Our technical club runs guided tours for a small museum and wants a robot to lead visitors between exhibits. We need a wheeled guide robot whose face is a tablet, with a friendly closed body.

1. Quantity: one a year. Cost matters; think of a modest club budget, not a commercial machine.
2. It follows matt black floor tape 19 mm wide at 0.3 m/s, halts at tape bars, turns on the spot, reads a 13.56 MHz card laid on its top, and speaks.
3. The face is our own 9 inch tablet: 232 x 137 x 8.5 mm, 0.4 kg, USB-C charging. It comes out without tools and charges in place.
4. Standing visitors with eyes 1.0 to 1.6 m above the floor must see the face well. Staff can adjust its angle.
5. At most 320 mm long, 280 mm wide and 430 mm high at any face angle, and at most 4 kg, so that one student carries it.
6. Indoor hard floors, with door strips up to 5 mm high.
7. 2.5 hours of touring per charge. Charging must not need the body opened.
8. An emergency stop halts it within 0.2 m from touring speed. Eyes 1.0 m high must see the button from 1.5 m ahead. A 150 N push on it must not tip the robot.
9. It halts for a person standing half a metre ahead.
10. The middle of the roof bears 150 N. A 10 N push or pull, square to the screen, breaks nothing and leaves all wheels on the floor.
11. We are a student workshop with printers and a laser cutter. There is no money for moulds, and our printers handle only stiff plastics. Repairs use hand tools.

# The design

**What the tour asks**

Frame: x forward and y left from midway between the axles, z up from the floor. I plan for 3.4 kg, or 33 N. The hard cases are turning on the spot, a 5 mm strip, 150 N on the stop, and hands on the tablet.

**Decisions**

1. **Four driven wheels, no castors.** The front pair carries about 19 N. Pushing an 80 mm wheel over a 5 mm strip takes 0.55 of its load, or 10 N. A 40 mm castor in front would take 0.88 of it, or 17 N, while two driven rear wheels, which carry 14 N, push with only about 11 N at a grip of 0.8. Four fixed wheels steer by running the two sides at different speeds, without a steering linkage.

2. **Short wheelbase, wide track.** Turning scrubs the tyres sideways. With 8.3 N a wheel and a grip of 0.8, each needs about 0.8 x 8.3 x 156/224 x 0.04 = 0.185 N m. The 30:1 gearmotor is rated at 0.2 N m. This choice costs stability forwards; see the check.

3. **Motors hung under one plate.** A 2 mm aluminium plate at z 70 to 72 carries everything. The motor's shaft is 7 mm off centre; turned downward, it leaves the gearbox 28.6 mm above the floor. A push on the stop puts about 100 N on the rear left wheel.
   - Shaft: 100 N x 25.5 mm on a 6 mm round gives about 120 MPa.
   - Bracket: 100 N x 34 mm on 42 x 2 mm gives 121 MPa. DC01 steel yields from 140 MPa, so 1.5 mm sheet, at 216 MPa, could bend. Through the upper motor holes, 100 N x 31 mm on 35.2 x 2 mm gives 132 MPa, too near yield: see point 10 of the check.
   - The gearbox's own bushes are the only bearings. How they take this push is to be tested.

4. **Wheels on a hexagon.** A brass coupling, held by two set screws, drives the rim through a standard 12 mm hexagon, and an M4 screw keeps the wheel on. Tyres are bought. The rim is powder-printed nylon, since four a year never repay a mould.

5. **Eyes for tape and people.** Four reflective sensors hang 6 mm ahead of the front axle. The inner two, at y ±12, straddle the tape; the outer two, at ±33, find the bar. Seen from the side, their board lies inside the tyre's outline, so the tyres meet a strip first. A range sensor looks through a notch in the nose. It is tilted up 10 degrees, so the lower edge of its 27 degree cone falls 3.5 degrees and meets the floor after 63.5/tan 3.5° = 1.04 m.

6. **Body in tiers.** A one-piece shell would put all the printing at risk in one job. Skirt, band and two rings are separate PLA prints, located by 5 mm lips with 0.4 mm play and glued. Inside, each wall steps in at 45 degrees to carry its lip, so the lip prints without supports. The skirt's flange rests on the plate, and eight screws from below release the glued shell.

7. **A nylon roof.** A filament print would show layer steps on so shallow an arch, so the cap is powder printed. Two front hooks slide under a bar in the upper ring and two screws hold the tail. The card reader lies 12 mm below the rear recess.

8. **A face that leans back.** The screen's centre is only 318 mm up. Leaning 38 degrees, it looks straight at eyes 1.6 m high from about 1.6 m away. A motor for the tilt would add a drive for something that a hand can do. Instead, a folded ABS prop holds the case, which hangs on a fabric hinge; a hand can tip it 8 degrees forward. A hooked stay then catches in the prop: 10 N x 148/44 mm = 34 N on the hook. Let go, the case would fall back, so a printed clip sits on each side edge of the prop's front flap. Slid up to the ridge, the clips' 5 mm jaws stand 4.8 mm proud of the case's resting back, 46 mm above the hinge, and hold it tipped by 4.8/46 = 0.10, or 6 degrees. Flap and case are then 7 degrees apart, so a friction of tan 7° = 0.12 keeps the clips up. Slid down, they clear the case.

9. **A tablet case in stiff plastic.** A soft case would stretch over the tablet, but we can't print one. A fixed lip holds the lower edge. One 30 mm barb on a slit, sprung top wall holds the upper.

10. **The stop on a post.** On the roof itself the tablet would hide the button from 1.5 m. The post lifts its top to z 366. At x -50, y 56 it stands between all four wheels, so the floor takes the push.

11. **Power that fails safe.** An 11.1 V, 5.2 Ah pack feeds a 10 A fuse, the main switch, the stop, then every load. A stalled motor would draw 3 A, but its bridge channel takes 2 A, so the driver limits it to 1.8 A. The stop's second contact drops relays that short each motor through 1 ohm, which brakes it. The converter's supercapacitors let the computer shut down.

**How each family is made**

- Plate and deck: laser-cut aluminium and acrylic, flat, with all holes in one cut.
- Motor brackets: laser-cut steel, one bend, zinc plated, with clinch nuts.
- Skirts, band, rings, battery tray, stop post, collar, range sensor holder and tilt clips: PLA filament prints.
- Roof cap, rims, tablet case: nylon powder prints, which need no supports.
- Couplings: brass hexagon bar, sawn, drilled and turned.
- Prop: ABS sheet, cut with knife and fretsaw, since a laser would draw hydrogen cyanide from it, and folded on a line heater. Hinge: coated fabric.
- Driver, power, sensor and shield boards: etched, with keyed sockets.
- Bought: motors, tyres, battery, computer, controller, converter, reader, range sensor, switches, audio parts and fasteners.

**Cables that let the body come off**

- Motor leads are tied under the plate and rise through the middle grommet; sensor cables use the front one.
- Supply, motor and charger leads have different plug series, so none fits a socket of another kind.
- Charger and roof leads lie in loops, so the shell or cap can be lifted and set down before unplugging. The main switch's leads are short: they are pulled off its tabs first, with the roof off.

**Assembly**

1. Press standoffs and nuts into the plate; fit grommets and pillars.
2. Build each motor, bracket and coupling on the bench; screw them under the plate and add the wheels.
3. Hang the floor and range sensors.
4. Fit battery tray, drivers with their heat sinks, power board and converter.
5. Screw on the finished deck, then strap in the battery.
6. Set the front skirt on the plate, slide the rear one into its latches, and screw both from below.
7. Glue on band and rings.
8. Fit post, stop, speaker, microphone and reader to the cap; hook it in and screw its tail.
9. Join prop, clips, hinge and case on the bench, stick the prop on the roof and swing in the tablet.

For service, with the roof off, the battery lifts out past a notch in the deck.

**Check against the brief**

The model doesn't yet have the changes that points 3 and 10 require before release: it still has the 232.6 mm wide tablet pocket, the short wheelbase, the 30:1 gearmotors and 2 mm brackets, and lacks the steel at the tail.

1. Quantity: met; no part needs a mould. Cost: not costed; parts and ordered work have to be priced before release.
2. Touring: the motors allow about 230 rpm, or 0.96 m/s, against 0.3. Turning torque isn't shown: 0.185 of 0.2 N m leaves 8% at an assumed grip. The grip has to be measured; point 10's 50:1 gearmotors give 0.33 N m for 0.28. Tape following, card reading and speech are to be tested.
3. Tablet: the 15 x 8 mm charging opening passes a 12.35 x 6.5 mm plug: met. Fit is in doubt: the pocket has 0.6 mm of play, and a powder print this long can be 0.7 mm out, so the pocket must become 233 mm wide. Removal by hand to be tested.
4. Face: at rest it leans 38 degrees and looks straight at eyes 1.0 m high from 0.9 m away, and 1.6 m high from 1.6 m: met. Adjusting: met; a hand tips it to 30 degrees and slides the two clips up, and it then rests at 32 degrees, looking straight at eyes 1.6 m high from about 2 m. The clips' grip on the flap is to be tested.
5. Size: met, at 285 x 254 mm and 385 mm high with the face tipped forward (375 at rest). Mass: 3.4 kg estimated, to be weighed.
6. Strips: met for clearance; the sensors hang about 10 mm up. Climbing is to be tested.
7. Running time: 11.1 x 5.2 = 58 Wh at 18 W gives 3.2 h; to be tested on an aged pack. Charging through the rear wall: met.
8. Stop: the halt is estimated at 0.1 m at most, to be tested. Braking from full speed, about 1 m/s, could lift the rear wheels, so the controller has to keep to 0.3 m/s. The stop must be safe when the controller fails too, so the wheelbase itself has to grow: see 10. Seen past the tipped tablet, the whole button shows to about 1.7 m ahead of the nose: met. Tipping under 150 N: met.
9. Person ahead: the controller is to halt at 0.6 m; to be tested. Nothing senses people at the sides or behind; whether the club needs sensors there has to be asked.
10. Roof under 150 N, and hinge, prop, stay, barb, clips and pads under 10 N: to be tested. A push square to the screen leaves all wheels down: at the top edge with the clips up, it takes 33 x 89/263 = 11 N to lift the front ones. **A pull misses:** with the front wheels blocked, about 6 N at the top edge of the tipped tablet lifts the rear wheels. Holding 10 N needs the front axle some 60 mm further forward. Its drives, about 0.6 kg, take the centre of mass 11 mm along, so this alone gives just 33 x 116/381 = 10 N; 0.3 kg of steel at the tail, 238 mm behind the axle, adds 3 x 238/381 = 1.9 N. Turning would then take 0.28 N m, above the motor's rating. A skid under the nose would strike door strips. Staff must also keep people off the nose, where about 25 N tips the robot. Before release the front axle must move that far and the steel go in, with 50:1 gearmotors all round (0.2 x 50/30 = 0.33 N m, about 0.58 m/s); the pull, a stop from full speed, and the push on the stop, which then puts 108 N on the rear left wheel, must be tested. At the bracket's upper motor holes that is 143 MPa, above yield, so its sheet must also grow to 2.5 mm, for 91 MPa. This costs new front corners on plate and skirt, a length of 296 mm and a mass of 3.7 kg; the nose then bears about (33 x 116 + 3 x 238)/29 = 157 N, and at a grip of 0.8 no braking lifts the rear wheels if the centre of mass lies below 157 x 29/(36 x 0.8) = 158 mm. Still to be worked out are how the floor sensors hang inside the moved tyres' outline and clear of the motors, how the leads run, and where the steel is fixed. The 50:1 gearmotors must not go in before the axle moves: shorted, they brake (50/30)² = 2.8 times as hard, so from 0.3 m/s as hard as the 30:1 ones from 0.83 m/s, which could lift the rear wheels on the short wheelbase.
11. Workshop: no moulds and no soft prints, met; the powder prints, laser-cut metal, turned couplings, zinc plating and boards are ordered out. Hand tools: met. The band and rings need a printer bed of 277 x 180 mm; the club has to say whether it has one.

design.py (build123d, millimetres) builds the pieces and their assembly, and ends with product, the parts list, where each made piece names the folder of its shop programs. Its other words: bodies: what moves as one, the first standing still; joins: how the copies of a body hold; joints: a tree, each at 0 in the pose drawn; holds_by: the pair that keeps a setting, or hand, or load; flexible: thin and springy; stops: copies that meet at the end of a range; rolls: how it runs on the floor; cables: drawn only; order: each copy with the way it comes from, and how far; show: about six seconds of the product at work; along: threaded on before the wire is fixed; flexes: a piece that bends as the hinge; in_place: wound, tied or threaded where it sits; yearly: how many are made in a year; spec: the ratings, loads, sizes and flows of such a product; drives: what moves each axis. Part 1 of 3:

FILE: design.py
"""Wheeled museum guide with a tablet face. x forward, y to its left, z up, origin on the floor between the wheels."""
from math import cos, radians, sin, tan

from build123d import *


# ---- Running gear
WHEELBASE, TRACK = 156, 224
TYRE_D, TYRE_W, TYRE_WALL, TYRE_SHOULDER = 80, 30, 3, 8
TREAD_BLOCKS, TREAD_DEPTH, TREAD_GROOVE, TREAD_BAND = 36, 1.2, 1.6, 15
AXLE_X, AXLE_Z = WHEELBASE / 2, TYRE_D / 2
WHEEL_Y = (TRACK - TYRE_W) / 2  # the wheel's inner face
RIM_D, RIM_SEAT_D, RIM_BORE, RIM_FLANGE = 56, 52, 49, 2
SPOKES, SPOKE_W = 12, 2.2
HUB_D, HUB_FACE = 18, 18.5
HUB_DIMPLES, DIMPLE_PCD, HUB_DIMPLE_D = 6, 13.4, 2
HUB_FLOOR, HUB_WEB, FOAM_W, FOAM_R, BEAD_D = 13, 3.5, 20, 5, 50  # the bead is stretched onto its seat
HEX, HEX_PLAY, HEX_DEPTH = 12, 0.4, 6  # 12 mm model-car wheel hexagon

# ---- Shell: a stack of printed tiers on one plan; insets are measured from that plan
SHELL_REAR, SHELL_FRONT, SHELL_HALF, NOSE_R, TAIL_R = -112, 165, 90, 56, 2
NOSE_X, NOSE_Y = SHELL_FRONT - NOSE_R, SHELL_HALF - NOSE_R
SKIRT_Z, SKIRT_H, BAND_H, RING_H, CAP_H = 62, 50, 14, 30, 53
BAND_Z = SKIRT_Z + SKIRT_H
RING_Z = BAND_Z + BAND_H
CAP_Z = RING_Z + 2 * RING_H
STEP = 0.8  # the cap and the lower half of each ring stand back by this
WALL, LIP_PLAY, LIP_T, LIP_H, LEAD_IN = 3, 0.4, 1.6, 5, 0.6
LIP_OUT = WALL + LIP_PLAY
LIP_IN = LIP_OUT + LIP_T
FOOT_H, FOOT_STEP = 8, 0.3
FLANGE_W, FLANGE_T, MOUNT_D, MOUNT_T = 8, 4, 10, 9  # the skirt's flange and screw lugs rest on the chassis plate
SPLIT_X, SPLIT_GAP = -29, 0.3
REAR_PROUD, REAR_SEAM, SEAM_INSET = 1.2, 6, 2
SEAM_GAPS = [(-80, -66), (-35, SPLIT_X)]
SIDE_SLOTS, SLOT_Z, SLOT_H = [(27, 43), (55, 73), (89, 102)], 41, 4
LATCH_WINDOWS, LATCH_Z, LATCH_H, LATCH_STEP_Z = [(-13, 1), (5, 17)], 24, 18, 37
TONGUE_T, TONGUE_END, CATCH = 2, 20, 0.5
NOTCH_W = 11
PATCH_W, PATCH_DEPTH = 7, 0.9
LUG_ANGLE, LUG_W, LUG_Z = 12, 16, 43
DIMPLE_ANGLE, DIMPLE_Z = 83, 34
BAND_SLITS, BAND_SIDE_SLITS, SLIT_H, BAND_NOTCH = [(-29, -24), (-12, -1), (5, 9)], [(26, 33), (37, 46)], 1.2, (0, 6)
NUB_ANGLES = (17, 23)
ARCH_HALF, ARCH_RISE, EAVE_H, FACET_ANGLE, BROW, BROW_T = 100, 68, 8, 20, 3, 3
RECESSES, RECESS_HALF, RECESS_DEPTH = [(-61, -45), (75, 93)], 55, 1.6
RECESS_RIB, RECESS_RIB_HALF, RECESS_RIB_DEPTH = (78, 86), 51, 0.4
CAP_SEAM_Y, CAP_SEAM_W, CAP_SEAM_DEPTH = -31, 0.6, 0.4
MIC_AT = (139, -68)
MIC_D, MIC_H, MIC_Z = 6, 4, 208
EYE_AT, EYE_ANGLE, EYE_W, EYE_SLOT, EYE_Z = (96.5, 66), -53, 8, (3.4, 9), 234
EYE_DEPTH = 8
LEDGE_X, LEDGE_HALF, LEDGE_TOP = (98, 122), 16, 246.5
RAMP_ANGLE = 23
SADDLE_X, SADDLE_HALF = (46, 74), 45
INSERT_D, INSERT_L = 4, 5  # M3 heat-set insert
M3_CLEAR, M3_WIDE, M25_CLEAR = 3.4, 4, 2.9
FRONT_MOUNTS = [(x, s * y) for x, y in ((-8, 80), (154, 24)) for s in (1, -1)]
REAR_MOUNTS = [(x, s * y) for x, y in ((-38, 80), (-102.5, 44)) for s in (1, -1)]
CAP_SCREW_Y, CAP_SCREW_Z, CAP_LUG_T, CAP_LUG_W = 79, 6, 7, 10
HOOK_W, HOOK_T, HOOK_Y, HOOK_PLAY = 10, 2.6, 14, 0.8  # the cap's front hooks
KEEPER_HALF, KEEPER_T, KEEPER_H, KEEPER_PLAY, LIP_END_X = 26, 4, 8, 1.6, NOSE_X + 12  # the bar that they slide under
KEEPER_X = SHELL_FRONT - WALL - KEEPER_PLAY - KEEPER_T
SWITCH_AT, JACK_AT, SWITCH_PANEL = (52, 92), (75, 92), 2  # y and z on the rear wall
# The stop stands on a post behind the tablet: it is seen over the tablet's top edge from ahead, and lies between the axles, so that the floor takes the push
STOP_AT, STOP_PAD_Z, STOP_Z = (-50, 56), 236, 350
STOP_D, STOP_PAD_D, STOP_PANEL = 22, 42, 4  # 22 mm panel hole
POST_D, POST_WALL, POST_HEAD_D, POST_END, POST_H = 30, 2.4, 52, 8, STOP_Z - STOP_PANEL - STOP_PAD_Z
POST_PILOTS, POST_PCDS, POST_SCREWS = (19, 34), (29, 43), 3  # at its foot and at its head
PILOT_H, PILOT_WALL, PILOT_PLAY = 2, 1.6, 0.5
FOOT_SCREWS, HEAD_SCREWS = ([(pcd / 2 * cos(radians(a)), pcd / 2 * sin(radians(a))) for a in range(0, 360, 360 // POST_SCREWS)] for pcd in POST_PCDS)
SPEAKER_AT, SPEAKER_D = (-24, 212), 36
READER_X, READER_Z = sum(RECESSES[0]) / 2, 225
READER_HOLES = [(s * x, y) for x, y in ((17, -14), (12.5, 23)) for s in (1, -1)]  # RC522 module

# ---- Tablet, case and folded cover
TABLET_W, TABLET_H, TABLET_T, TABLET_R = 232, 137, 8.5, 7
SCREEN_W, SCREEN_H, SCREEN_T = 196, 123, 1
SENSOR_X, SENSOR_Y, EARPIECE_L = -108, 21.5, 17
CASE_WALL, CASE_CHIN, CASE_R, CASE_BACK, CASE_LIP, CASE_PLAY, CASE_CATCH = 4, 16, 11, 11, 1.2, 0.3, 0.8
CASE_W, CASE_H = TABLET_W + 2 * CASE_WALL, TABLET_H + CASE_WALL + CASE_CHIN
CASE_LOW = -TABLET_H / 2 - CASE_CHIN
CHANNEL_L, CHANNEL_W, POCKETS = 177, 10, [(91, 101), (103.5, 117)]
AUDIO_JACK_Y, AUDIO_OPENING, OPENING_CHAMFER = 14, (10, 6), 0.6
USB_OPENING, USB_SOCKET = (15, 8), (8.4, 2.6)  # USB-C: the opening passes the largest overmould, 12.35 x 6.5
KEYS_X, KEYS_L = -80, 44
CHIN_LIP_L, BARB_L, BARB_ANGLE, BARB_PLAY = 200, 30, 25, 0.1
SPRING_L, SPRING_SLIT, THUMB_HOLE_D, THUMB_HOLE_Y = 104, 1, 22, 48
LEAN, TILT_RANGE = 38, 8
SCREEN_AT = Vector(69, 0, 317.5)
SCREEN_UP = Vector(-sin(radians(LEAN)), 0, cos(radians(LEAN)))
SCREEN_OUT = Vector(cos(radians(LEAN)), 0, sin(radians(LEAN)))
CASE_BACK_AT = SCREEN_AT - SCREEN_OUT * CASE_BACK
COVER_W, COVER_T, FOLD_R, COVER_Z = 238, 2, 2, 241
COVER_HEEL_X, COVER_TOE_X, PROP_SLOPE, FLAP_SLOPE, FLAP_L = 44.5, 103, 50, 65, 43
PAD_L, PAD_W, PAD_T, PAD_Y = 26, 40, 1.7, 23
SPINE_W, SPINE_T, SPINE_R, SPINE_LEG = 200, 0.5, 3, 20
# The ridge of the prop touches the case's back; the spine's fold lies in the wedge between the cover and the case.
HEEL = Vector(COVER_HEEL_X, 0, COVER_Z + COVER_T + FOLD_R)
PROP_WAY = Vector(cos(radians(PROP_SLOPE)), 0, sin(radians(PROP_SLOPE)))
PROP_L = ((CASE_BACK_AT - HEEL).dot(SCREEN_OUT) - FOLD_R - COVER_T) / PROP_WAY.dot(SCREEN_OUT)
COVER_RUNS = [(COVER_TOE_X - COVER_HEEL_X, 180 - PROP_SLOPE), (PROP_L, PROP_SLOPE + FLAP_SLOPE), (FLAP_L, 0)]
SPINE_RUNS = [(SPINE_LEG, 90 + LEAN), (SPINE_LEG, 0)]
FLAP_WAY = Vector(cos(radians(FLAP_SLOPE)), 0, -sin(radians(FLAP_SLOPE)))
FLAP_OUT = Vector(sin(radians(FLAP_SLOPE)), 0, cos(radians(FLAP_SLOPE)))
FLAP_AT = HEEL + PROP_WAY * PROP_L + FLAP_OUT * FOLD_R  # the top of the flap's inner face
# A stay on the case's back reaches through a window in the flap and catches behind it when the tablet is tipped forward
STAY_W, STAY_T, STAY_L, STAY_CATCH, STAY_PLAY, STAY_FROM = 40, 3, 15, 4, 1.5, 6
STAY_WINDOW = (STAY_CATCH + STAY_T + 3 * STAY_PLAY, STAY_W + 2 * STAY_PLAY)
# A clip on each side edge of the flap: parked low it clears the case; slid up to the ridge its jaw holds the case tipped by 6 degrees
CLIP_JAW, CLIP_BACK, CLIP_REACH, CLIP_L, CLIP_FROM = 5, 2, 15, 16, 24
HINGE_Z = COVER_Z + COVER_T + SPINE_R
HINGE_X = CASE_BACK_AT.X - (SPINE_R + (HINGE_Z - CASE_BACK_AT.Z) * SCREEN_OUT.Z) / SCREEN_OUT.X
HINGE_TO_EDGE = (Vector(HINGE_X, 0, HINGE_Z) - SCREEN_AT).dot(SCREEN_UP) - CASE_LOW

# ---- Drive: 37 mm spur gearmotor, 30:1, on a bent bracket
GEARBOX_D, GEARBOX_L, CAN_D, CAN_L, TAG_L, TAG_X = 36.8, 22, 34.5, 30, 5.6, 12
SHAFT_OFFSET, MOTOR_PCD, BOSS_D, BOSS_L = 7, 31, 12, 6.5
SHAFT_D, SHAFT_PLAY, SHAFT_END, SHAFT_FLAT, FLAT_L = 6, 0.03, 22, 5.4, 12
MOTOR_Y = 80  # the gearbox's face
MOTOR_HOLES = [(MOTOR_PCD / 2 * cos(radians(a)), SHAFT_OFFSET + MOTOR_PCD / 2 * sin(radians(a))) for a in range(0, 360, 60)]
BRACKET_W, BRACKET_T, BRACKET_R, BRACKET_FOOT, BRACKET_CORNER, BRACKET_PILOT = 42, 2, 2, 36, 8, 12.5
BRACKET_HOLES = [(x, z) for x in (-13, 13) for z in (-10, -28)]
COUPLING_L, COUPLING_CHAMFER = 22, 1
COUPLING_BORE_L = MOTOR_Y + SHAFT_END - (WHEEL_Y + HUB_FLOOR - COUPLING_L)  # the shaft's end seats on the bore's flat floor
SET_SCREW_Z, SET_SCREW_ANGLES, SET_SCREW_L = 6, (270, 30), 4
CORNERS = {"front left": (1, 1), "front right": (1, -1), "rear left": (-1, 1), "rear right": (-1, -1)}

# ---- Chassis plate and what stands on it
PLATE_T, PLATE_INSET, PLATE_Z = 2, 4, SKIRT_Z + FOOT_H
PLATE_TOP = PLATE_Z + PLATE_T
FLANGE_Z = PLATE_TOP - SKIRT_Z
BRACKET_TOP = PLATE_Z - AXLE_Z
BRACKET_SCREWS = [(fore * AXLE_X + x, s * (MOTOR_Y + z)) for fore, s in CORNERS.values() for x, z in BRACKET_HOLES]
GROMMETS, GROMMET_D = [(-10, 0), (134, 0)], 22  # motors, sensors; their plugs pass through
TIE_X, TIE_W, TIE_T, BUNDLE = 36, 2.5, 1, (4, 3.5)
PLATE_VENTS, VENT_L, VENT_W = [(x, s * 26) for x in (32, 42, 52) for s in (1, -1)], 26, 5
BATTERY, CELL_R, PACK_R, BATTERY_X, STRAP_W, STRAP_T = (56, 70, 38), 9, 2, -77, 20, 1.5  # six 18650 cells
TRAY_FLOOR, TRAY_WALL, TRAY_H, TRAY_PLAY, TRAY_EAR_T, TRAY_EAR_D = 1.6, 2.4, 18, 0.4, 4, 10
TRAY = tuple(size + 2 * (TRAY_PLAY + TRAY_WALL) for size in BATTERY[:2])
TRAY_SCREWS = [(-41, s * 22) for s in (1, -1)]
BATTERY_Z = PLATE_TOP + TRAY_FLOOR
XT30, XT30_AT, XT30_PITCH = (5.2, 8, 10.2), (-14.5, 14), 5  # plug body, and its socket's mouth on the pack
PILLAR_AF, PILLAR_L, HANGER_L = 5.5, 45, 50
DECK_PILLARS = [(x, s * 70) for x in (-51, 30, 111) for s in (1, -1)]
CLINCH_D, STANDOFF_L, PCB_T = 4.2, 10, 1.6  # hole for M3 self-clinching nuts and standoffs
BOARD_Z = PLATE_Z + STANDOFF_L
BOARD_TOP = BOARD_Z + PCB_T
BOARD_HOLE, BOARD_MARGIN, BOARD_R, LEAD_HOLE = 3.2, 4, 2, 1
DRIVER, DRIVER_AT = (76, 46), (42, 26)
POWER_BOARD, POWER_AT = (46, 40), (-21, 53)
CONVERTER, CONVERTER_AT, SUPERCAP = (46, 44), (-21, -51), (16, 31)
BRIDGE_PITCH, BRIDGE_ROWS, BRIDGE_BACK, BRIDGE_TAB, BRIDGE_HOLE_Z = 1.27, 5.08, 9.6, 1.6, 18  # L298 in Multiwatt 15
# Each heat sink stands beside its board, screwed with heat paste to the aluminium plate, which sheds most of the heat
SINK, SINK_BASE, SINK_FINS, FIN_T, SINK_GAP = (36, 16, 35), 7, 8, 1.5, 0.5
SINK_Y, SINK_HOLE_Z = DRIVER[1] / 2 + SINK_GAP, BOARD_TOP + BRIDGE_HOLE_Z - PLATE_TOP
SINK_FEET, SINK_THREAD = [(s * 10, SINK_BASE / 2) for s in (1, -1)], 9
BRIDGE_Y = SINK_Y - BRIDGE_BACK
BRIDGE_PINS = [((k - 7) * BRIDGE_PITCH, BRIDGE_Y + k % 2 * BRIDGE_ROWS) for k in range(15)]
# Middles of the sockets on each board
DRIVER_SOCKETS = {"motor A": (-31.5, -6), "motor B": (31.5, -6), "supply": (-10.5, -17), "control": (8, -17.5)}
POWER_SOCKETS = {"battery": (-17, 0), "left": (17, 6), "right": (17, -6), "converter": (6, -13.5), "charger": (-7, 14.5), "monitor": (7.25, 16)}
SHIELD_SOCKETS = {"left": (55, 44), "right": (55, 35), "floor": (57, 11), "reader": (28, 35), "monitor": (23, 26), "stop": (20.5, 17.5), "range": (22, 9.5)}
VH_PITCH, XH_PITCH = 3.96, 2.5  # JST VH power socket, JST XH signal socket
MICRO_FIT_PITCH, XA_PITCH = 3, 2.5  # Molex Micro-Fit 3.0 motor socket, JST XA charger socket
# Seen from the side, the sensors and their board lie inside the front tyres' outline, so the tyres meet a sill first and lift them over it
SENSOR_BOARD, SENSOR_BOARD_X = (34, 98), 91
FLOOR_SENSORS = [(7, y) for y in (-33, -12, 12, 33)]
SENSOR_SOCKET = (-10, 0)
SENSOR_PILLARS = [(-12, y) for y in (-44, -22, 22, 44)]
# The range sensor looks out through the notch in the nose, tilted up so that its 27 degree cone clears the floor for 1 m
RANGER, RANGER_SOCKET, RANGER_HOLES = (25, 11), (8, 4, 5), [(-10, 0), (10, 0)]
RANGER_X, RANGER_Z, RANGER_TILT = 156, 63.5, 10
HOLDER_BACK, HOLDER_W, HOLDER_H, HOLDER_WINDOW = 9, 38, 11.5, (11, 8.5)
HOLDER_SCREWS = [(RANGER_X - 5, s * 15.5) for s in (1, -1)]
TAPPING_PILOT = 2.3

# ---- Deck and what stands on it
DECK_T, DECK_Z, DECK_MARGIN = 3, PLATE_TOP + PILLAR_L, 7
DECK_SLOT_AT, DECK_SLOT, BATTERY_WAY = (31, 20), (22, 52), (3, 7)  # room ahead of and beside the pack, so that it lifts out
MOUNT_WAY = 2  # room round the skirt's lugs, so that the shell lifts off
FUSE_HOLDER, FUSE_TAB, FUSE_TAB_T, FUSE_PITCH = (24, 10, 22), 9, 1.5, 12
SPACER_AF, SPACER_L = 5, 12
MODULE_Z = DECK_Z + DECK_T + SPACER_L
MODULE_TOP = MODULE_Z + PCB_T
COMPUTER, COMPUTER_AT = (85, 56), (-44, 62)
COMPUTER_HOLES = [(x, y) for x in (3.5, 61.5) for y in (3.5, 52.5)]  # Raspberry Pi pattern, 58 x 49
USB_A_Y, USB_A_Z, USB_A_FACE, USB_C_X = (9, 27), (4.2, 12.2), 87.5, 11.2
CONTROLLER, CONTROLLER_AT = (68.6, 53.3), (104, -5)
CONTROLLER_HOLES = [(13.97, 2.54), (15.24, 50.8), (66.04, 7.62), (66.04, 35.56)]  # Arduino Uno R3 pattern
HEADERS = [(10, 18.8, 50.8), (8, 45.72, 50.8), (8, 27.94, 2.54), (6, 50.8, 2.54)]  # pins and first pin, Arduino Uno R3 pattern
PIN_PITCH, PIN_D, SOCKET_H, HEADER_H = 2.54, 0.8, 8.5, 2.5
USB_B_Y, USB_B_FACE, USB_B_Z = 38.1, -6.2, 5.5
SHIELD = (54, CONTROLLER[1])
SHIELD_MIDDLE = (CONTROLLER[0] - SHIELD[0] / 2, SHIELD[1] / 2)
AUDIO, AUDIO_AT = (24, 36), (27, -34)
AUDIO_HOLES = [(-8.5, -14.5), (8.5, 14.5)]
AUDIO_SOCKETS = {"usb": (8, -11), "speaker": (-8, 0), "microphone": (8, 0)}
PLUG_L = 24
CHARGER_LOOP = [(-88, 104), (-92, 140), (-94, 180), (-82, 194), (-70, 180), (-68, 140), (-64, 112), (-50, 103)]  # x and z, along the left wall

# ---- In the roof and the rear wall
READER, READER_SOCKET_Y, SPEAKER_H = (40, 60), -27, 15
SWITCH_L, JACK_L, STOP_L, STOP_THREAD, TAG_PITCH, CONTACT_PITCH = 17, 13, 38, 12, 7, 8

UP = (Align.CENTER, Align.CENTER, Align.MIN)
DOWN = (Align.CENTER, Align.CENTER, Align.MAX)
SIDES = (1, -1)


# ---------------------------------------------------------------- sketches that several pieces share

def plan(inset, z=0, shift=0):
    """The shell's outline at height z, drawn in by inset."""
    with BuildSketch(Plane.XY.offset(z)) as outline:
        with Locations(((SHELL_FRONT + SHELL_REAR) / 2 + shift, 0)):
            Rectangle(SHELL_FRONT - SHELL_REAR - 2 * inset, 2 * (SHELL_HALF - inset))
        fillet(outline.vertices().group_by(Axis.X)[-1], NOSE_R - inset)
        if inset < SEAM_INSET:
            fillet(outline.vertices().group_by(Axis.X)[0], TAIL_R - inset)
    return outline.sketch


def windows(plane, spans, low, high):
    """Rectangles on a plane: one for each (from, to) across, all from low to high."""
    with BuildSketch(plane) as sketch:
        for a, b in spans:
            with Locations(((a + b) / 2, (low + high) / 2)):
                Rectangle(abs(b - a), high - low)
    return sketch.sketch


def crown(depth, facets=True):
    """The roof's cross-section, depth under its skin: an elliptic arch between two steep facets."""
    slope = tan(radians(FACET_ANGLE))
    foot = SHELL_HALF - STEP + (EAVE_H + 10) * slope - depth / cos(radians(FACET_ANGLE))
    with BuildSketch(Plane.YZ) as section:
        with Locations((0, CAP_H - ARCH_RISE)):
            Ellipse(ARCH_HALF - depth, ARCH_RISE - depth)
        if facets:
            Polygon((-foot, -10), (foot, -10), (foot - 80 * slope, 70), (80 * slope - foot, 70), align=None, mode=Mode.INTERSECT)
    return section.sketch


def nose_plane(angle, z, inset=0):
    """Tangent to the right front corner, so many degrees on from the side; its z points outward."""
    out = Vector(sin(radians(angle)), -cos(radians(angle)), 0)
    return Plane(Vector(NOSE_X, -NOSE_Y, z) + out * (NOSE_R - inset), x_dir=(-out.Y, out.X, 0), z_dir=out)


def level_face(builder, z):
    """The flat face at height z."""
    return min(builder.faces().filter_by(Plane.XY), key=lambda face: abs(face.center().Z - z))


def lip(z):
    """The spigot on top of a tier, before it is hollowed"""
    with BuildPart() as spigot:
        extrude(plan(LIP_OUT, z), LIP_H)
        chamfer(spigot.edges().group_by(Axis.Z)[-1], LEAD_IN)
    return spigot.part


def pilot(d):
    """A short hollow spigot that centres one end of the stop's post"""
    with BuildPart() as spigot:
        Cylinder(d / 2, PILOT_H, align=UP)
        chamfer(spigot.edges().group_by(Axis.Z)[-1], LEAD_IN)
        Hole(d / 2 - PILOT_WALL)
    return spigot.part


def tier_room(height, floor=0):
    """The room inside a tier: it narrows at 45 degrees to carry the lip that locates the next tier."""
    corbel = LIP_IN - WALL
    with BuildPart() as room:
        extrude(plan(WALL, floor), height - 2 * corbel - floor)
        extrude(plan(WALL, height - 2 * corbel), corbel, taper=45)
        extrude(plan(LIP_IN, height - corbel), corbel + LIP_H)
    return room.part


# ---------------------------------------------------------------- shell

def skirt_flange(lugs):
    """The flange that rests on the chassis plate, with its screw lugs; it is cut back at the battery tray."""
    with BuildPart() as flange:
        with BuildSketch(Plane.XY.offset(FLANGE_Z)):
            add(plan(WALL))
            add(plan(FLANGE_W), mode=Mode.SUBTRACT)
            with Locations((SHELL_REAR, 0)):
                Rectangle(TRAY[0], TRAY[1] + 2 * MOUNT_WAY + MOUNT_D, mode=Mode.SUBTRACT)
        extrude(amount=FLANGE_T)
        with BuildSketch(Plane.XY.offset(FLANGE_Z)):
            for x, y in lugs:  # each runs out into the nearest wall
                way = Vector(0, y) if abs(y) > SHELL_HALF - 2 * MOUNT_D else Vector(x, 0)
                SlotCenterPoint(Vector(x, y) + way.normalized() * MOUNT_D, (x, y), MOUNT_D)
            add(plan(WALL), mode=Mode.INTERSECT)
        extrude(amount=MOUNT_T)
        with Locations(*[(x, y, FLANGE_Z) for x, y in lugs]):
            Cylinder(INSERT_D / 2, INSERT_L + 1.5, align=UP, mode=Mode.SUBTRACT)
    return flange.part


def make_front_skirt():
    with BuildPart() as skirt:
        extrude(plan(FOOT_STEP), FOOT_H)
        extrude(plan(0, FOOT_H), SKIRT_H - FOOT_H)
        add(lip(SKIRT_H))
        add(tier_room(SKIRT_H), mode=Mode.SUBTRACT)
        add(skirt_flange(FRONT_MOUNTS))
        split(bisect_by=Plane.YZ.offset(SPLIT_X))
        # Vent slots, latch windows and the step behind them, through both sides
        for spans, low, high in ((SIDE_SLOTS, SLOT_Z, SLOT_Z + SLOT_H), (LATCH_WINDOWS, LATCH_Z, LATCH_Z + LATCH_H),
                                 ([(SPLIT_X, LATCH_WINDOWS[0][1])], LATCH_STEP_Z, SKIRT_H + LIP_H)):
            extrude(windows(Plane.XZ, spans, low, high), SHELL_HALF, both=True, mode=Mode.SUBTRACT)
        extrude(windows(Plane.YZ.offset(SHELL_FRONT), [(-NOTCH_W / 2, NOTCH_W / 2)], 0, FOOT_H + 1), -WALL, mode=Mode.SUBTRACT)
        extrude(windows(Plane.XZ.offset(SHELL_HALF), [(SPLIT_X, SPLIT_X + PATCH_W)], 0, FOOT_H), -PATCH_DEPTH, mode=Mode.SUBTRACT)  # shallow pocket at the foot of the split
        # Cross-shaped lug on the right corner, and the dimple beside the front
        wall = nose_plane(LUG_ANGLE, LUG_Z)
        for width, top, out, bottom, root in ((LUG_W, 1, 2, 0, -3.5), (3, 6, 1.2, -4, -14)):
            with BuildSketch(Plane(wall.origin, x_dir=wall.z_dir, z_dir=-wall.x_dir)):
                Polygon((-1, root), (out, bottom), (out, top), (-1, top), align=None)
            extrude(amount=width / 2, both=True)
        with Locations(nose_plane(DIMPLE_ANGLE, DIMPLE_Z)):
            Hole(1.2, 0.8)
    return skirt.part


def make_rear_skirt():
    seam_z, face = SKIRT_H - REAR_SEAM, SHELL_HALF - LIP_OUT
    latch_from, latch_to = LATCH_WINDOWS[0]
    with BuildPart() as skirt:
        extrude(plan(-REAR_PROUD), seam_z)
        extrude(plan(SEAM_INSET, seam_z), REAR_SEAM)
        add(lip(SKIRT_H))
        add(tier_room(seam_z + 2), mode=Mode.SUBTRACT)
        extrude(plan(LIP_IN, seam_z), REAR_SEAM + LIP_H, mode=Mode.SUBTRACT)
        add(skirt_flange(REAR_MOUNTS))
        split(bisect_by=Plane.YZ.offset(SPLIT_X - SPLIT_GAP), keep=Keep.BOTTOM)
        # Latch tongues reach inside the front skirt; a barb on each drops into the window
        for s in SIDES:
            side = Plane.XZ.offset(-s * face)
            extrude(windows(side, [(SPLIT_X - 12, TONGUE_END)], LATCH_Z - 2, LATCH_Z + LATCH_H + 3), s * TONGUE_T)
            extrude(windows(side, [(SPLIT_X - 12, latch_to - 0.5)], LATCH_Z + LATCH_H + 3, SKIRT_H), s * TONGUE_T)
            extrude(windows(Plane.XZ.offset(-s * (face + LIP_PLAY)), [(SPLIT_X - 12, SPLIT_X - SPLIT_GAP)], LATCH_Z - 2, seam_z), s * TONGUE_T)
            with BuildSketch(Plane.XY.offset(LATCH_Z + 4)):
                tip = s * (face + LIP_PLAY + CATCH)
                Polygon(*[(latch_from, s * face), (latch_to - 1, s * face), (latch_to - 5, tip), (latch_from, tip)][::s], align=None)
            extrude(amount=LATCH_STEP_Z - LATCH_Z - 4)
        extrude(windows(Plane.XZ, [(latch_from, latch_to - 3)], LATCH_Z - 2, LATCH_Z + 4), SHELL_HALF, both=True, mode=Mode.SUBTRACT)
        extrude(windows(Plane.XZ, SEAM_GAPS, seam_z, seam_z + 4), SHELL_HALF, both=True, mode=Mode.SUBTRACT)
        with BuildSketch(Plane.YZ.offset(SHELL_REAR - REAR_PROUD)):
            with Locations((SWITCH_AT[0], SWITCH_AT[1] - SKIRT_Z)):
                Rectangle(19.2, 12.9)  # cut-out for a 21 x 15 rocker switch
            with Locations((JACK_AT[0], JACK_AT[1] - SKIRT_Z)):
                Circle(4.2)  # M8 charging socket
        extrude(amount=REAR_PROUD + WALL, mode=Mode.SUBTRACT)
        with BuildSketch(Plane.YZ.offset(SHELL_REAR + WALL)):  # the wall is thinned for the switch's clips
            with Locations((SWITCH_AT[0], SWITCH_AT[1] - SKIRT_Z)):
                Rectangle(25, 12.9)
        extrude(amount=SWITCH_PANEL - REAR_PROUD - WALL, mode=Mode.SUBTRACT)
    return skirt.part


def make_band():
    with BuildPart() as band:
        extrude(plan(0), BAND_H)
        add(lip(BAND_H))
        add(tier_room(BAND_H), mode=Mode.SUBTRACT)
        extrude(windows(Plane.YZ.offset(SHELL_FRONT), BAND_SLITS, 0, SLIT_H), -WALL, mode=Mode.SUBTRACT)
        extrude(windows(Plane.XZ.offset(SHELL_HALF), BAND_SIDE_SLITS, 0, SLIT_H), -WALL, mode=Mode.SUBTRACT)
        extrude(windows(Plane.XZ.offset(SHELL_HALF), [BAND_NOTCH], BAND_H - 3, BAND_H), -WALL, mode=Mode.SUBTRACT)
    return band.part


def ring(nub_angle):
    """A main ring: its upper half stands proud, with a small nub on the right corner."""
    with BuildPart() as body:
        extrude(plan(0), RING_H)
        with BuildSketch():
            add(plan(-1))
            add(plan(STEP), mode=Mode.SUBTRACT)
        extrude(amount=RING_H / 2, mode=Mode.SUBTRACT)
        chamfer(level_face(body, RING_H / 2).outer_wire().edges(), STEP - 0.2)
        add(lip(RING_H))
        add(tier_room(RING_H), mode=Mode.SUBTRACT)
        with BuildSketch(nose_plane(nub_angle, RING_H / 2 + 3.5, 0.2)):
            Rectangle(6, 5)
        extrude(amount=1.1, taper=50)
    return body.part


def make_lower_ring():
    with BuildPart() as lower:
        add(ring(NUB_ANGLES[0]))
    return lower.part


def make_upper_ring():
    rear, front, top = SHELL_REAR + WALL, SHELL_FRONT - WALL, RING_H + CAP_SCREW_Z
    with BuildPart() as upper:
        add(ring(NUB_ANGLES[1]))
        for s in SIDES:  # corner lugs that the cap's rear wall is screwed against
            side = Plane.XZ.offset(-s * (CAP_SCREW_Y - CAP_LUG_W / 2))
            with BuildSketch(side):
                Polygon((rear, RING_H - 14), (rear + CAP_LUG_T, RING_H - 6), (rear + CAP_LUG_T, RING_H), (rear, RING_H), align=None)
            extrude(amount=-s * (SHELL_HALF - WALL - CAP_SCREW_Y + CAP_LUG_W / 2))
            with BuildSketch(side):
                Polygon((rear, RING_H), (rear + CAP_LUG_T, RING_H), (rear + CAP_LUG_T, top + 5), (rear + 1, top + 5), (rear, top + 4), align=None)
            extrude(amount=-s * CAP_LUG_W)
            with Locations(Plane.YZ.offset(rear).shift_origin((rear, s * CAP_SCREW_Y, top))):
                Hole(INSERT_D / 2, CAP_LUG_T)
        # The lip stops short of the nose, so that the cap's length is free; a keeper there takes its hooks
        extrude(windows(Plane.XY.offset(RING_H), [(LIP_END_X, SHELL_FRONT)], -SHELL_HALF, SHELL_HALF), LIP_H, mode=Mode.SUBTRACT)
        with BuildSketch(Plane.XZ):
            Polygon((front, RING_H - 3 - front + KEEPER_X), (front, RING_H), (KEEPER_X + KEEPER_T, RING_H), (KEEPER_X + KEEPER_T, RING_H + KEEPER_H),
                    (KEEPER_X, RING_H + KEEPER_H), (KEEPER_X, RING_H - 3), align=None)
        extrude(amount=KEEPER_HALF, both=True)
        mouths = [(s * HOOK_Y - HOOK_W / 2 - HOOK_PLAY, s * HOOK_Y + HOOK_W / 2 + HOOK_PLAY) for s in SIDES]
        extrude(windows(Plane.YZ.offset(KEEPER_X), mouths, RING_H, RING_H + HOOK_T + HOOK_PLAY), KEEPER_T, mode=Mode.SUBTRACT)
    return upper.part


def make_roof_cap():
    rear, ramp, turn = SHELL_REAR + STEP, radians(RAMP_ANGLE), radians(EYE_ANGLE)
    seat = COVER_Z - CAP_Z
    with BuildPart() as room:
        extrude(plan(WALL), CAP_H)
        extrude(crown(WALL), SHELL_FRONT + 10, both=True, mode=Mode.INTERSECT)
    with BuildPart() as ribs:  # two ribs back the recesses, a third lies under the tablet's prop
        extrude(windows(Plane.XY, [(a - 3, b + 3) for a, b in RECESSES] + [(sum(SADDLE_X) / 2 - 1.2, sum(SADDLE_X) / 2 + 1.2)], -RECESS_HALF - 3, RECESS_HALF + 3), CAP_H)
        extrude(crown(WALL + RECESS_DEPTH, False), SHELL_FRONT, both=True, mode=Mode.SUBTRACT)
    with BuildPart() as fittings:  # seats for the reader, the microphone and the speaker
        with Locations(*[(READER_X + x, y, READER_Z - CAP_Z) for x, y in READER_HOLES]):
            Cylinder(3, CAP_H, align=UP)
        with Locations((*MIC_AT, MIC_Z - CAP_Z)):
            Cylinder(5, CAP_H, align=UP)
        with Locations(Plane.YZ.shift_origin((0, SPEAKER_AT[0], SPEAKER_AT[1] - CAP_Z)).offset(SHELL_REAR + WALL)):
            Cylinder(SPEAKER_D / 2 + 1.8, 3, align=UP)
            Cylinder(SPEAKER_D / 2 + 0.2, 3, align=UP, mode=Mode.SUBTRACT)
    with BuildPart() as recess_rib:
        extrude(windows(Plane.XY, [RECESS_RIB], -RECESS_RIB_HALF, RECESS_RIB_HALF), CAP_H + 1)
        extrude(crown(RECESS_RIB_DEPTH, False), SHELL_FRONT, both=True, mode=Mode.INTERSECT)
    with BuildPart() as seam:  # down the front wall, from under the brow
        extrude(windows(Plane.YZ.offset(SHELL_FRONT - STEP), [(CAP_SEAM_Y - CAP_SEAM_W / 2, CAP_SEAM_Y + CAP_SEAM_W / 2)], 0, CAP_H), -CAP_SEAM_DEPTH)
        extrude(crown(BROW_T + 1, False), SHELL_FRONT + 10, both=True, mode=Mode.INTERSECT)
    with BuildPart() as recesses:
        extrude(windows(Plane.XY, RECESSES, -RECESS_HALF, RECESS_HALF), CAP_H + 1)
        extrude(crown(RECESS_DEPTH, False), SHELL_FRONT, both=True, mode=Mode.SUBTRACT)
        add(recess_rib.part, mode=Mode.SUBTRACT)
    with BuildPart() as cap:
        # The arch runs on over the front wall as a brow
        extrude(plan(STEP, shift=BROW), CAP_H + 1)
        extrude(crown(BROW_T, False), SHELL_FRONT + 10, both=True, mode=Mode.SUBTRACT)
        split(bisect_by=Plane.YZ.offset(NOSE_X))
        extrude(plan(STEP), CAP_H + 1)
        extrude(crown(0), SHELL_FRONT + 10, both=True, mode=Mode.INTERSECT)
        add([recesses.part, seam.part], mode=Mode.SUBTRACT)
        with Locations(STOP_AT):  # level pad and pilot for the stop's post
            Cylinder(STOP_PAD_D / 2, STOP_PAD_Z - CAP_Z, align=UP)
        with Locations((*STOP_AT, STOP_PAD_Z - CAP_Z)):
            add(pilot(POST_PILOTS[0]))
        # Saddle and two-post eye under the folded cover; the ledge's ramp stays clear of the case when it is tipped forward
        extrude(windows(Plane.XY, [SADDLE_X], -SADDLE_HALF, SADDLE_HALF), seat - PAD_T)
        with BuildSketch(Plane((*EYE_AT, 0), x_dir=(-sin(turn), cos(turn), 0), z_dir=(cos(turn), sin(turn), 0))):
            Rectangle(EYE_W, seat, align=(Align.CENTER, Align.MIN))
            with Locations((0, EYE_Z - CAP_Z)):
                RectangleRounded(*EYE_SLOT, 1, mode=Mode.SUBTRACT)
        extrude(amount=EYE_DEPTH / 2, both=True)
        ramp_x, ramp_z = HINGE_X + HINGE_TO_EDGE * sin(ramp), HINGE_Z - CAP_Z - HINGE_TO_EDGE * cos(ramp)
        ledge = LEDGE_TOP - CAP_Z
        with BuildSketch(Plane.XZ):
            Polygon((LEDGE_X[0], 0), (LEDGE_X[1], 0), (LEDGE_X[1], ledge), (ramp_x + (ledge - ramp_z) / tan(ramp), ledge),
                    (ramp_x, ramp_z), (ramp_x, seat), (LEDGE_X[0], seat), align=None)
        extrude(amount=LEDGE_HALF, both=True)
        add(room.part - ribs.part - fittings.part, mode=Mode.SUBTRACT)
        with Locations((*MIC_AT, MIC_Z - CAP_Z)):
            Cylinder(MIC_D / 2 + 0.2, MIC_H, align=UP, mode=Mode.SUBTRACT)
            Cylinder(1.5, CAP_H, align=UP, mode=Mode.SUBTRACT)
        with Locations(*[(READER_X + x, y, READER_Z - CAP_Z) for x, y in READER_HOLES]):
            Cylinder(TAPPING_PILOT / 2, 8.5, align=UP, mode=Mode.SUBTRACT)
        with Locations((*STOP_AT, STOP_PAD_Z - STOP_PANEL - CAP_Z)):  # the way for the stop's leads, and the post's screws
            Cylinder(POST_PILOTS[0] / 2 - PILOT_WALL, STOP_PANEL, align=UP, mode=Mode.SUBTRACT)
            Cylinder(STOP_PAD_D / 2 - WALL, CAP_H / 2, align=DOWN, mode=Mode.SUBTRACT)
            with Locations(*FOOT_SCREWS):
                Cylinder(M3_CLEAR / 2, STOP_PANEL, align=UP, mode=Mode.SUBTRACT)
        with BuildSketch(Plane.YZ.offset(rear)):  # cap screws and speaker grille
            with Locations(*[(s * CAP_SCREW_Y, CAP_SCREW_Z) for s in SIDES]):
                Circle(M3_CLEAR / 2)
            with Locations((SPEAKER_AT[0], SPEAKER_AT[1] - CAP_Z)):
                Circle(1.8)
                for radius, count in ((6.5, 6), (13, 12)):
                    with PolarLocations(radius, count):
                        Circle(1.8)
        extrude(amount=WALL - STEP, mode=Mode.SUBTRACT)
        with BuildSketch(*[Plane.XZ.offset(s * HOOK_Y) for s in SIDES]):  # hooks that slide under the upper ring's keeper
            Polygon((SHELL_FRONT - WALL, 0), (SHELL_FRONT - WALL, HOOK_T), (KEEPER_X + LEAD_IN, HOOK_T), (KEEPER_X, HOOK_T - LEAD_IN),
                    (KEEPER_X, LEAD_IN), (KEEPER_X + LEAD_IN, 0), align=None)
        extrude(amount=HOOK_W / 2, both=True)
    return cap.part


def make_stop_post():
    foot, stem, head, bore = STOP_PAD_D / 2, POST_D / 2, POST_HEAD_D / 2, POST_D / 2 - POST_WALL
    low, high = ((d + PILOT_PLAY) / 2 for d in POST_PILOTS)
    neck = POST_H - POST_END - head + stem
    with BuildPart() as post:
        with BuildSketch(Plane.XZ):
            Polygon((low + LEAD_IN, 0), (foot, 0), (foot, POST_END), (stem, POST_END + foot - stem), (stem, neck), (head, POST_H - POST_END), (head, POST_H),
                    (high + LEAD_IN, POST_H), (high, POST_H - LEAD_IN), (high, neck + POST_WALL + high - bore), (bore, neck + POST_WALL),
                    (bore, POST_END + bore - low), (low, POST_END), (low, LEAD_IN), align=None)
        revolve(axis=Axis.Z)
        with Locations(*FOOT_SCREWS):
            Cylinder(INSERT_D / 2, INSERT_L + 1.5, align=UP, mode=Mode.SUBTRACT)
        with Locations(*[(x, y, POST_H) for x, y in HEAD_SCREWS]):
            Hole(INSERT_D / 2, INSERT_L + 1.5)
    return post.part


def make_stop_collar():  # the yellow ground of the red button; it comes off with the stop, so that the tabs are reached
    with BuildPart() as collar:
        Cylinder(POST_HEAD_D / 2, STOP_PANEL, align=DOWN)
        chamfer(collar.edges().group_by(Axis.Z)[-1], LEAD_IN)
        with Locations(Plane.YX.offset(STOP_PANEL)):
            add(pilot(POST_PILOTS[1]))
        Hole(STOP_D / 2 + 0.2)
        with Locations(*HEAD_SCREWS):
            Hole(M3_CLEAR / 2)
    return collar.part


# ---------------------------------------------------------------- wheel: z along the axle, outward from its inner face

def make_rim():
    seat, bore, lip = RIM_SEAT_D / 2, RIM_BORE / 2, RIM_D / 2
    with BuildPart() as spoke:
        with BuildSketch(Plane.XZ):
            with BuildLine():
                ThreePointArc((HUB_D / 2 - 1, HUB_FACE - 1), (19, 22), (bore + 0.3, TYRE_W - 1.5))
                Line((bore + 0.3, TYRE_W - 1.5), (bore + 0.3, 22))
                ThreePointArc((bore + 0.3, 22), (19, 17), (HUB_D / 2 - 1, HUB_FLOOR - 1))
                Line((HUB_D / 2 - 1, HUB_FLOOR - 1), (HUB_D / 2 - 1, HUB_FACE - 1))
            make_face()
        extrude(amount=SPOKE_W / 2, both=True)
    with BuildPart() as rim:
        with BuildSketch(Plane.XZ):
            Polygon((bore, 0), (lip - 0.5, 0), (lip - 0.5, RIM_FLANGE), (seat, RIM_FLANGE), (seat, TYRE_W - RIM_FLANGE), (lip, TYRE_W - RIM_FLANGE),
                    (lip, TYRE_W), (bore, TYRE_W), align=None)
            Polygon((0, HUB_FLOOR - HEX_DEPTH), (HUB_D / 2, HUB_FLOOR - HEX_DEPTH), (HUB_D / 2, HUB_FACE - 0.8), (HUB_D / 2 - 0.8, HUB_FACE), (0, HUB_FACE), align=None)
        revolve(axis=Axis.Z)
        with PolarLocations(0, SPOKES):
            add(spoke.part)
        with BuildSketch(Plane.XY.offset(HUB_FLOOR)):
            RegularPolygon((HEX + HEX_PLAY) / 2, 6, major_radius=False)
        extrude(amount=-HEX_DEPTH, mode=Mode.SUBTRACT)
        chamfer(level_face(rim, HUB_FLOOR - HEX_DEPTH).inner_wires()[0].edges(), 0.5)
        with Locations((0, 0, HUB_FACE)):
            CounterBoreHole(2.25, 4.5, HUB_FACE - HUB_FLOOR - HUB_WEB)
            with PolarLocations(DIMPLE_PCD / 2, HUB_DIMPLES):
                Hole(HUB_DIMPLE_D / 2, 1)
    return rim.part


def make_tyre():
    seat, outer, middle = BEAD_D / 2, TYRE_D / 2, TYRE_W / 2
    with BuildPart() as tyre:
        with BuildSketch(Plane.XZ) as section:
            Polygon((seat, RIM_FLANGE), (RIM_D / 2 + 0.2, RIM_FLANGE), (RIM_D / 2 + 0.8, 0.5), (outer, 0.5), (outer, TYRE_W - 0.5),
                    (RIM_D / 2 + 0.8, TYRE_W - 0.5), (RIM_D / 2 + 0.2, TYRE_W - RIM_FLANGE), (seat, TYRE_W - RIM_FLANGE), align=None)
            fillet(section.vertices().group_by(Axis.X)[-1], TYRE_SHOULDER)
            with Locations((0, middle)):
                RectangleRounded(TYRE_D - 2 * TYRE_WALL, FOAM_W, FOAM_R, mode=Mode.SUBTRACT)
            with Locations(*[(outer, middle + s * (TREAD_BAND + TREAD_GROOVE) / 2) for s in SIDES]):
                Rectangle(2 * TREAD_DEPTH, TREAD_GROOVE, mode=Mode.SUBTRACT)
        revolve(axis=Axis.Z)
        # Slanted grooves across the crown, and staggered ones over both shoulders
        with Locations((0, 0, middle)), PolarLocations(outer, TREAD_BLOCKS):
            Box(2 * TREAD_DEPTH - 0.2, TREAD_GROOVE, TREAD_BAND + TREAD_GROOVE, rotation=(12, 0, 0), mode=Mode.SUBTRACT)
        for s in SIDES:
            with Locations((0, 0, middle + s * (middle - 2.6))), PolarLocations(outer - 2, TREAD_BLOCKS, 180 / TREAD_BLOCKS):
                Box(3, TREAD_GROOVE, 10, rotation=(0, -s * 38, 0), mode=Mode.SUBTRACT)
    return tyre.part


def make_tyre_foam():
    with BuildPart() as foam:
        with BuildSketch(Plane.XZ):
            with Locations((0, TYRE_W / 2)):
                RectangleRounded(TYRE_D - 2 * TYRE_WALL, FOAM_W, FOAM_R)
            split(bisect_by=Plane.YZ.offset(RIM_SEAT_D / 2))
        revolve(axis=Axis.Z)
    return foam.part

# ---------------------------------------------------------------- face: origin in the middle of the screen, z out of it

def make_tablet():
    with BuildPart() as tablet:
        with BuildSketch():
            RectangleRounded(TABLET_W, TABLET_H, TABLET_R)
        extrude(amount=-TABLET_T)
        fillet(tablet.edges().group_by(Axis.Z)[0], 3)
        Box(SCREEN_W, SCREEN_H, SCREEN_T, align=DOWN, mode=Mode.SUBTRACT)
        with Locations((SENSOR_X, SENSOR_Y), (SENSOR_X, -SENSOR_Y)):
            Hole(1.6, SCREEN_T)
        with BuildSketch():
            with Locations((SENSOR_X, 0)):
                SlotOverall(EARPIECE_L, 2, rotation=90)
        extrude(amount=-SCREEN_T, mode=Mode.SUBTRACT)
        with Locations(Plane.YZ.shift_origin((0, AUDIO_JACK_Y, -TABLET_T / 2)).offset(-TABLET_W / 2)):
            Hole(1.8, 14)
        with BuildSketch(Plane.YZ.offset(TABLET_W / 2)):  # USB-C socket
            with Locations((0, -TABLET_T / 2)):
                SlotOverall(*USB_SOCKET)
        extrude(amount=-6.5, mode=Mode.SUBTRACT)
    return tablet.part


def make_tablet_screen():
    with BuildPart() as screen:
        Box(SCREEN_W, SCREEN_H, SCREEN_T, align=DOWN)
    return screen.part


def make_tablet_lens():
    with BuildPart() as lens:
        Cylinder(1.6, SCREEN_T, align=DOWN)
    return lens.part


def make_tablet_earpiece():
    with BuildPart() as mesh:
        with BuildSketch():
            SlotOverall(EARPIECE_L, 2, rotation=90)
        extrude(amount=-SCREEN_T)
    return mesh.part


def make_tablet_case():
    middle, channel_y = CASE_LOW + CASE_H / 2, CASE_LOW + 2.5 + CHANNEL_W / 2
    caught = Plane(FLAP_AT, x_dir=FLAP_WAY, z_dir=FLAP_WAY.cross(FLAP_OUT))  # the flap's side, as the case sees it at full tilt
    caught = FACE.inverse() * Pos(HINGE_X, 0, HINGE_Z) * Rot(0, -TILT_RANGE, 0) * Pos(-HINGE_X, 0, -HINGE_Z) * caught.location
    with BuildPart() as case:
        with BuildSketch(Plane.XY.offset(-CASE_BACK)):
            with Locations((0, middle)):
                RectangleRounded(CASE_W, CASE_H, CASE_R)
        extrude(amount=CASE_BACK + CASE_LIP)
        fillet(case.edges().group_by(Axis.Z)[0], 3)
        fillet(case.edges().group_by(Axis.Z)[-1], 1)
        with BuildSketch(caught):  # the stay
            stem, tip = STAY_FROM + STAY_PLAY, STAY_FROM - STAY_CATCH
            Polygon((tip, 0), (tip, -STAY_T), (stem + STAY_T, -STAY_T), (stem + STAY_T, STAY_L), (stem, STAY_L), (stem, 0), align=None)
        extrude(amount=STAY_W / 2, both=True)
        # The tablet stands on the chin under a fixed lip and swings in past a barb on the top wall
        with BuildSketch(Plane.XY.offset(-TABLET_T)):
            with Locations((0, CASE_PLAY)):
                RectangleRounded(TABLET_W + 2 * CASE_PLAY, TABLET_H + 2 * CASE_PLAY, TABLET_R)
        extrude(amount=TABLET_T + CASE_LIP, mode=Mode.SUBTRACT)
        for s, length in ((-1, CHIN_LIP_L), (1, BARB_L)):
            edge, root = TABLET_H / 2 - CASE_CATCH, TABLET_H / 2 + 3 * CASE_PLAY
            with BuildSketch(Plane.YZ):
                top = edge + (CASE_LIP - BARB_PLAY) * tan(radians(BARB_ANGLE))
                Polygon(*[(s * edge, BARB_PLAY), (s * root, BARB_PLAY), (s * root, CASE_LIP), (s * top, CASE_LIP)][::s], align=None)
            extrude(amount=length / 2, both=True)
        # A slit along the foot of the top wall makes it a spring; a thumb draws it back and a finger lifts the tablet from behind
        extrude(windows(Plane.XZ.offset(-TABLET_H / 2), [(-SPRING_L / 2, SPRING_L / 2)], -TABLET_T, SPRING_SLIT - TABLET_T), -CASE_WALL, mode=Mode.SUBTRACT)
        with Locations((0, THUMB_HOLE_Y, -TABLET_T)):
            Hole(THUMB_HOLE_D / 2, CASE_BACK - TABLET_T)
        # Stylus channel with a round floor, and two cushion pockets at each end of it
        with BuildSketch(Plane.YZ):
            with Locations((channel_y, 0)):
                SlotOverall(2 * TABLET_T, CHANNEL_W, rotation=90)
        extrude(amount=CHANNEL_L / 2, both=True, mode=Mode.SUBTRACT)
        with BuildSketch(Plane.XY.offset(CASE_LIP)):
            for a, b in POCKETS:
                with Locations(*[(s * (a + b) / 2, channel_y) for s in SIDES]):
                    RectangleRounded(b - a, CHANNEL_W, 2)
            with Locations((0, middle)):
                RectangleRounded(CASE_W - 4.6, CASE_H - 4.6, CASE_R - 2.3, mode=Mode.INTERSECT)
        extrude(amount=-TABLET_T, mode=Mode.SUBTRACT)
        with BuildSketch(Plane.YZ.offset(-CASE_W / 2)):  # headphone opening, with a bevelled rim
            with Locations((AUDIO_JACK_Y, -TABLET_T / 2)):
                SlotOverall(*AUDIO_OPENING)
        extrude(amount=CASE_WALL, mode=Mode.SUBTRACT)
        chamfer(case.faces().filter_by(Plane.YZ).sort_by(Axis.X)[0].inner_wires()[0].edges(), OPENING_CHAMFER)
        with BuildSketch(Plane.YZ.offset(CASE_W / 2)):  # opening for the charger's plug
            with Locations((0, -TABLET_T / 2)):
                RectangleRounded(*USB_OPENING, 1.5)
        extrude(amount=-CASE_WALL, mode=Mode.SUBTRACT)
        with BuildSketch(Plane.XZ.offset(-TABLET_H / 2)):  # opening for the power and volume keys
            with Locations((KEYS_X, -TABLET_T / 2)):
                SlotOverall(KEYS_L, 6)
        extrude(amount=-CASE_WALL, mode=Mode.SUBTRACT)
        with Locations((16 - TABLET_W / 2, TABLET_H / 2 - 16, -TABLET_T)):
            Hole(7, CASE_BACK - TABLET_T)  # rear camera
    return case.part


def strip(start, heading, runs, thickness, radius):
    """A folded strip seen from the side: runs of (length, fold in degrees) along its outer face, which turns clockwise."""
    at, outer, inner = Vector(*start), [], []
    right = lambda angle: Vector(sin(radians(angle)), -cos(radians(angle)))
    for length, fold in runs:
        to = at + right(heading + 90) * length
        outer.append([at, to])
        inner.append([p + right(heading) * thickness for p in (at, to)])
        if fold:
            centre = to + right(heading) * (radius + thickness)
            outer.append([centre - right(heading - fold * f) * (radius + thickness) for f in (0, 0.5, 1)])
            inner.append([centre - right(heading - fold * f) * radius for f in (0, 0.5, 1)])
        at, heading = outer[-1][-1], heading - fold
    with BuildSketch(Plane.XZ) as section:
        with BuildLine():
            for points in outer + inner + [[outer[0][0], inner[0][0]], [outer[-1][-1], inner[-1][-1]]]:
                Line(*points) if len(points) == 2 else ThreePointArc(*points)
        make_face()
    return section.sketch


def make_folded_cover():
    with BuildPart() as cover:
        extrude(strip((0, 0), 180, COVER_RUNS, COVER_T, FOLD_R), COVER_W / 2, both=True)
        with BuildSketch(Plane(FLAP_AT - Vector(COVER_TOE_X, 0, COVER_Z), x_dir=FLAP_WAY, z_dir=FLAP_OUT)):  # window for the stay
            with Locations((STAY_FROM + STAY_WINDOW[0] / 2, 0)):
                RectangleRounded(*STAY_WINDOW, 1)
        extrude(amount=COVER_T, mode=Mode.SUBTRACT)
    return cover.part


def make_tilt_clip():  # origin on the flap's inner face at its side edge, y toward the case, z outward
    with BuildPart() as clip:
        with BuildSketch(Plane.YZ):
            Polygon((-CLIP_BACK, -CLIP_REACH), (0, -CLIP_REACH), (0, 0), (COVER_T, 0), (COVER_T, -CLIP_REACH), (COVER_T + CLIP_JAW, -CLIP_REACH),
                    (COVER_T + CLIP_JAW, CLIP_BACK), (-CLIP_BACK, CLIP_BACK), align=None)
        extrude(amount=CLIP_L / 2, both=True)
    return clip.part


def make_cover_spine():
    start = SCREEN_OUT * SPINE_R + SCREEN_UP * SPINE_LEG
    with BuildPart() as spine:
        extrude(strip((start.X, start.Z), LEAN - 90, SPINE_RUNS, SPINE_T, SPINE_R - SPINE_T), SPINE_W / 2, both=True)
    return spine.part


def make_hook_and_loop_pad():
    with BuildPart() as pad:
        with BuildSketch():
            RectangleRounded(PAD_L, PAD_W, 3)
        extrude(amount=PAD_T)
    return pad.part


# ---------------------------------------------------------------- drive: origin on the axle in the gearbox's face, z outward, y up

def make_gearmotor():
    back = -GEARBOX_L - CAN_L
    with BuildPart() as motor:
        with Locations((0, SHAFT_OFFSET)):
            Cylinder(GEARBOX_D / 2, GEARBOX_L, align=DOWN)
            Cylinder(CAN_D / 2, -back, align=DOWN)
            Cylinder(4, 1 - back, align=DOWN)
        with Locations(*[(s * TAG_X, SHAFT_OFFSET, back) for s in SIDES]):
            Box(0.6, 3, TAG_L, align=DOWN)
        Cylinder(BOSS_D / 2, BOSS_L, align=UP)
        chamfer(motor.edges().group_by(Axis.Z)[-1], 1)
        with Locations((0, 0, BOSS_L)):
            Hole(SHAFT_D / 2, BOSS_L + GEARBOX_L / 2)
        with Locations(*MOTOR_HOLES):
            Cylinder(1.5, 4, align=DOWN, mode=Mode.SUBTRACT)
    return motor.part


def make_gearmotor_shaft():
    with BuildPart() as shaft:
        with Locations((0, 0, SHAFT_END)):
            Cylinder((SHAFT_D - SHAFT_PLAY) / 2, SHAFT_END + GEARBOX_L / 2 - 0.1, align=DOWN)
        chamfer(shaft.edges().group_by(Axis.Z)[-1], 0.4)
        with Locations((0, SHAFT_D / 2 - SHAFT_FLAT - 1, SHAFT_END)):
            Box(SHAFT_D, 2, FLAT_L, align=DOWN, mode=Mode.SUBTRACT)
    return shaft.part


def make_motor_bracket():
    bend = BRACKET_T + BRACKET_R
    with BuildPart() as bracket:
        with BuildSketch(Plane.YZ) as section:
            Polygon((SHAFT_OFFSET, 0), (BRACKET_TOP - BRACKET_T, 0), (BRACKET_TOP - BRACKET_T, -BRACKET_FOOT), (BRACKET_TOP, -BRACKET_FOOT),
                    (BRACKET_TOP, BRACKET_T), (SHAFT_OFFSET, BRACKET_T), align=None)
            fillet(section.vertices().sort_by_distance((BRACKET_TOP, BRACKET_T))[0], bend)
            fillet(section.vertices().sort_by_distance((BRACKET_TOP - bend, -BRACKET_R / 2))[0], BRACKET_R)
        extrude(amount=BRACKET_W / 2, both=True)
        fillet(bracket.edges().filter_by(Axis.Y).group_by(Axis.Z)[0], BRACKET_CORNER)
        with BuildSketch():
            with Locations((0, SHAFT_OFFSET)):
                Circle(BRACKET_W / 2)
                Rectangle(BRACKET_W, BRACKET_W, align=(Align.CENTER, Align.MIN), mode=Mode.SUBTRACT)
        extrude(amount=BRACKET_T)
        Hole(BRACKET_PILOT / 2)
        with Locations(*MOTOR_HOLES):
            Hole(M3_CLEAR / 2)
        with Locations(Plane.XZ.offset(-BRACKET_TOP)), Locations(*BRACKET_HOLES):
            Hole(CLINCH_D / 2, BRACKET_T)
    return bracket.part


def make_hex_coupling():
    corner = HEX / 2 / cos(radians(30))
    with BuildPart() as coupling:
        with BuildSketch(Plane.XZ):
            Polygon((SHAFT_D / 2 + 0.3, 0), (corner - COUPLING_CHAMFER, 0), (corner + 1, COUPLING_CHAMFER + 1), (corner + 1, COUPLING_L - COUPLING_CHAMFER - 1),
                    (corner - COUPLING_CHAMFER, COUPLING_L), (2, COUPLING_L), (2, COUPLING_BORE_L), (SHAFT_D / 2, COUPLING_BORE_L), (SHAFT_D / 2, 0.3), align=None)
        revolve(axis=Axis.Z)
        with BuildSketch():
            RegularPolygon(corner, 6)
        extrude(amount=COUPLING_L, mode=Mode.INTERSECT)
        with Locations(*[radial(angle, HEX / 2) for angle in SET_SCREW_ANGLES]):
            Hole(1.5, HEX / 2)  # M3
    return coupling.part


def radial(angle, radius):
    """A set screw's place on the coupling, its z pointing away from the axle."""
    return Pos(0, 0, SET_SCREW_Z) * Rot(0, 0, angle) * Pos(radius, 0, 0) * Rot(0, 90, 0)


# ---------------------------------------------------------------- chassis

def corner_holes(size):
    """The four mounting holes of a board."""
    return [(a * (size[0] / 2 - BOARD_MARGIN), b * (size[1] / 2 - BOARD_MARGIN)) for a in SIDES for b in SIDES]


def spots(place, points):
    """Where the points of a placed board lie in plan."""
    return [tuple((place * Pos(*point)).position)[:2] for point in points]


DRIVER_PLACES = [Pos(DRIVER_AT[0], s * DRIVER_AT[1], BOARD_Z) * Rot(0, 0, 90 - 90 * s) for s in SIDES]
SINK_PLACES = [place * Pos(0, SINK_Y, PLATE_TOP - BOARD_Z) for place in DRIVER_PLACES]
POWER_PLACE, CONVERTER_PLACE = Pos(*POWER_AT, BOARD_Z), Pos(*CONVERTER_AT, BOARD_Z)
SENSOR_PLACE = Pos(SENSOR_BOARD_X, 0, PLATE_Z - HANGER_L) * Rot(0, 180, 0)
RANGER_PLACE = Plane((RANGER_X, 0, RANGER_Z), x_dir=(0, 1, 0), z_dir=(cos(radians(RANGER_TILT)), 0, sin(radians(RANGER_TILT)))).location
HOLDER_PLACE = Pos(RANGER_X, 0, PLATE_Z)
COMPUTER_PLACE = Pos(*COMPUTER_AT, MODULE_Z) * Rot(0, 0, -90)
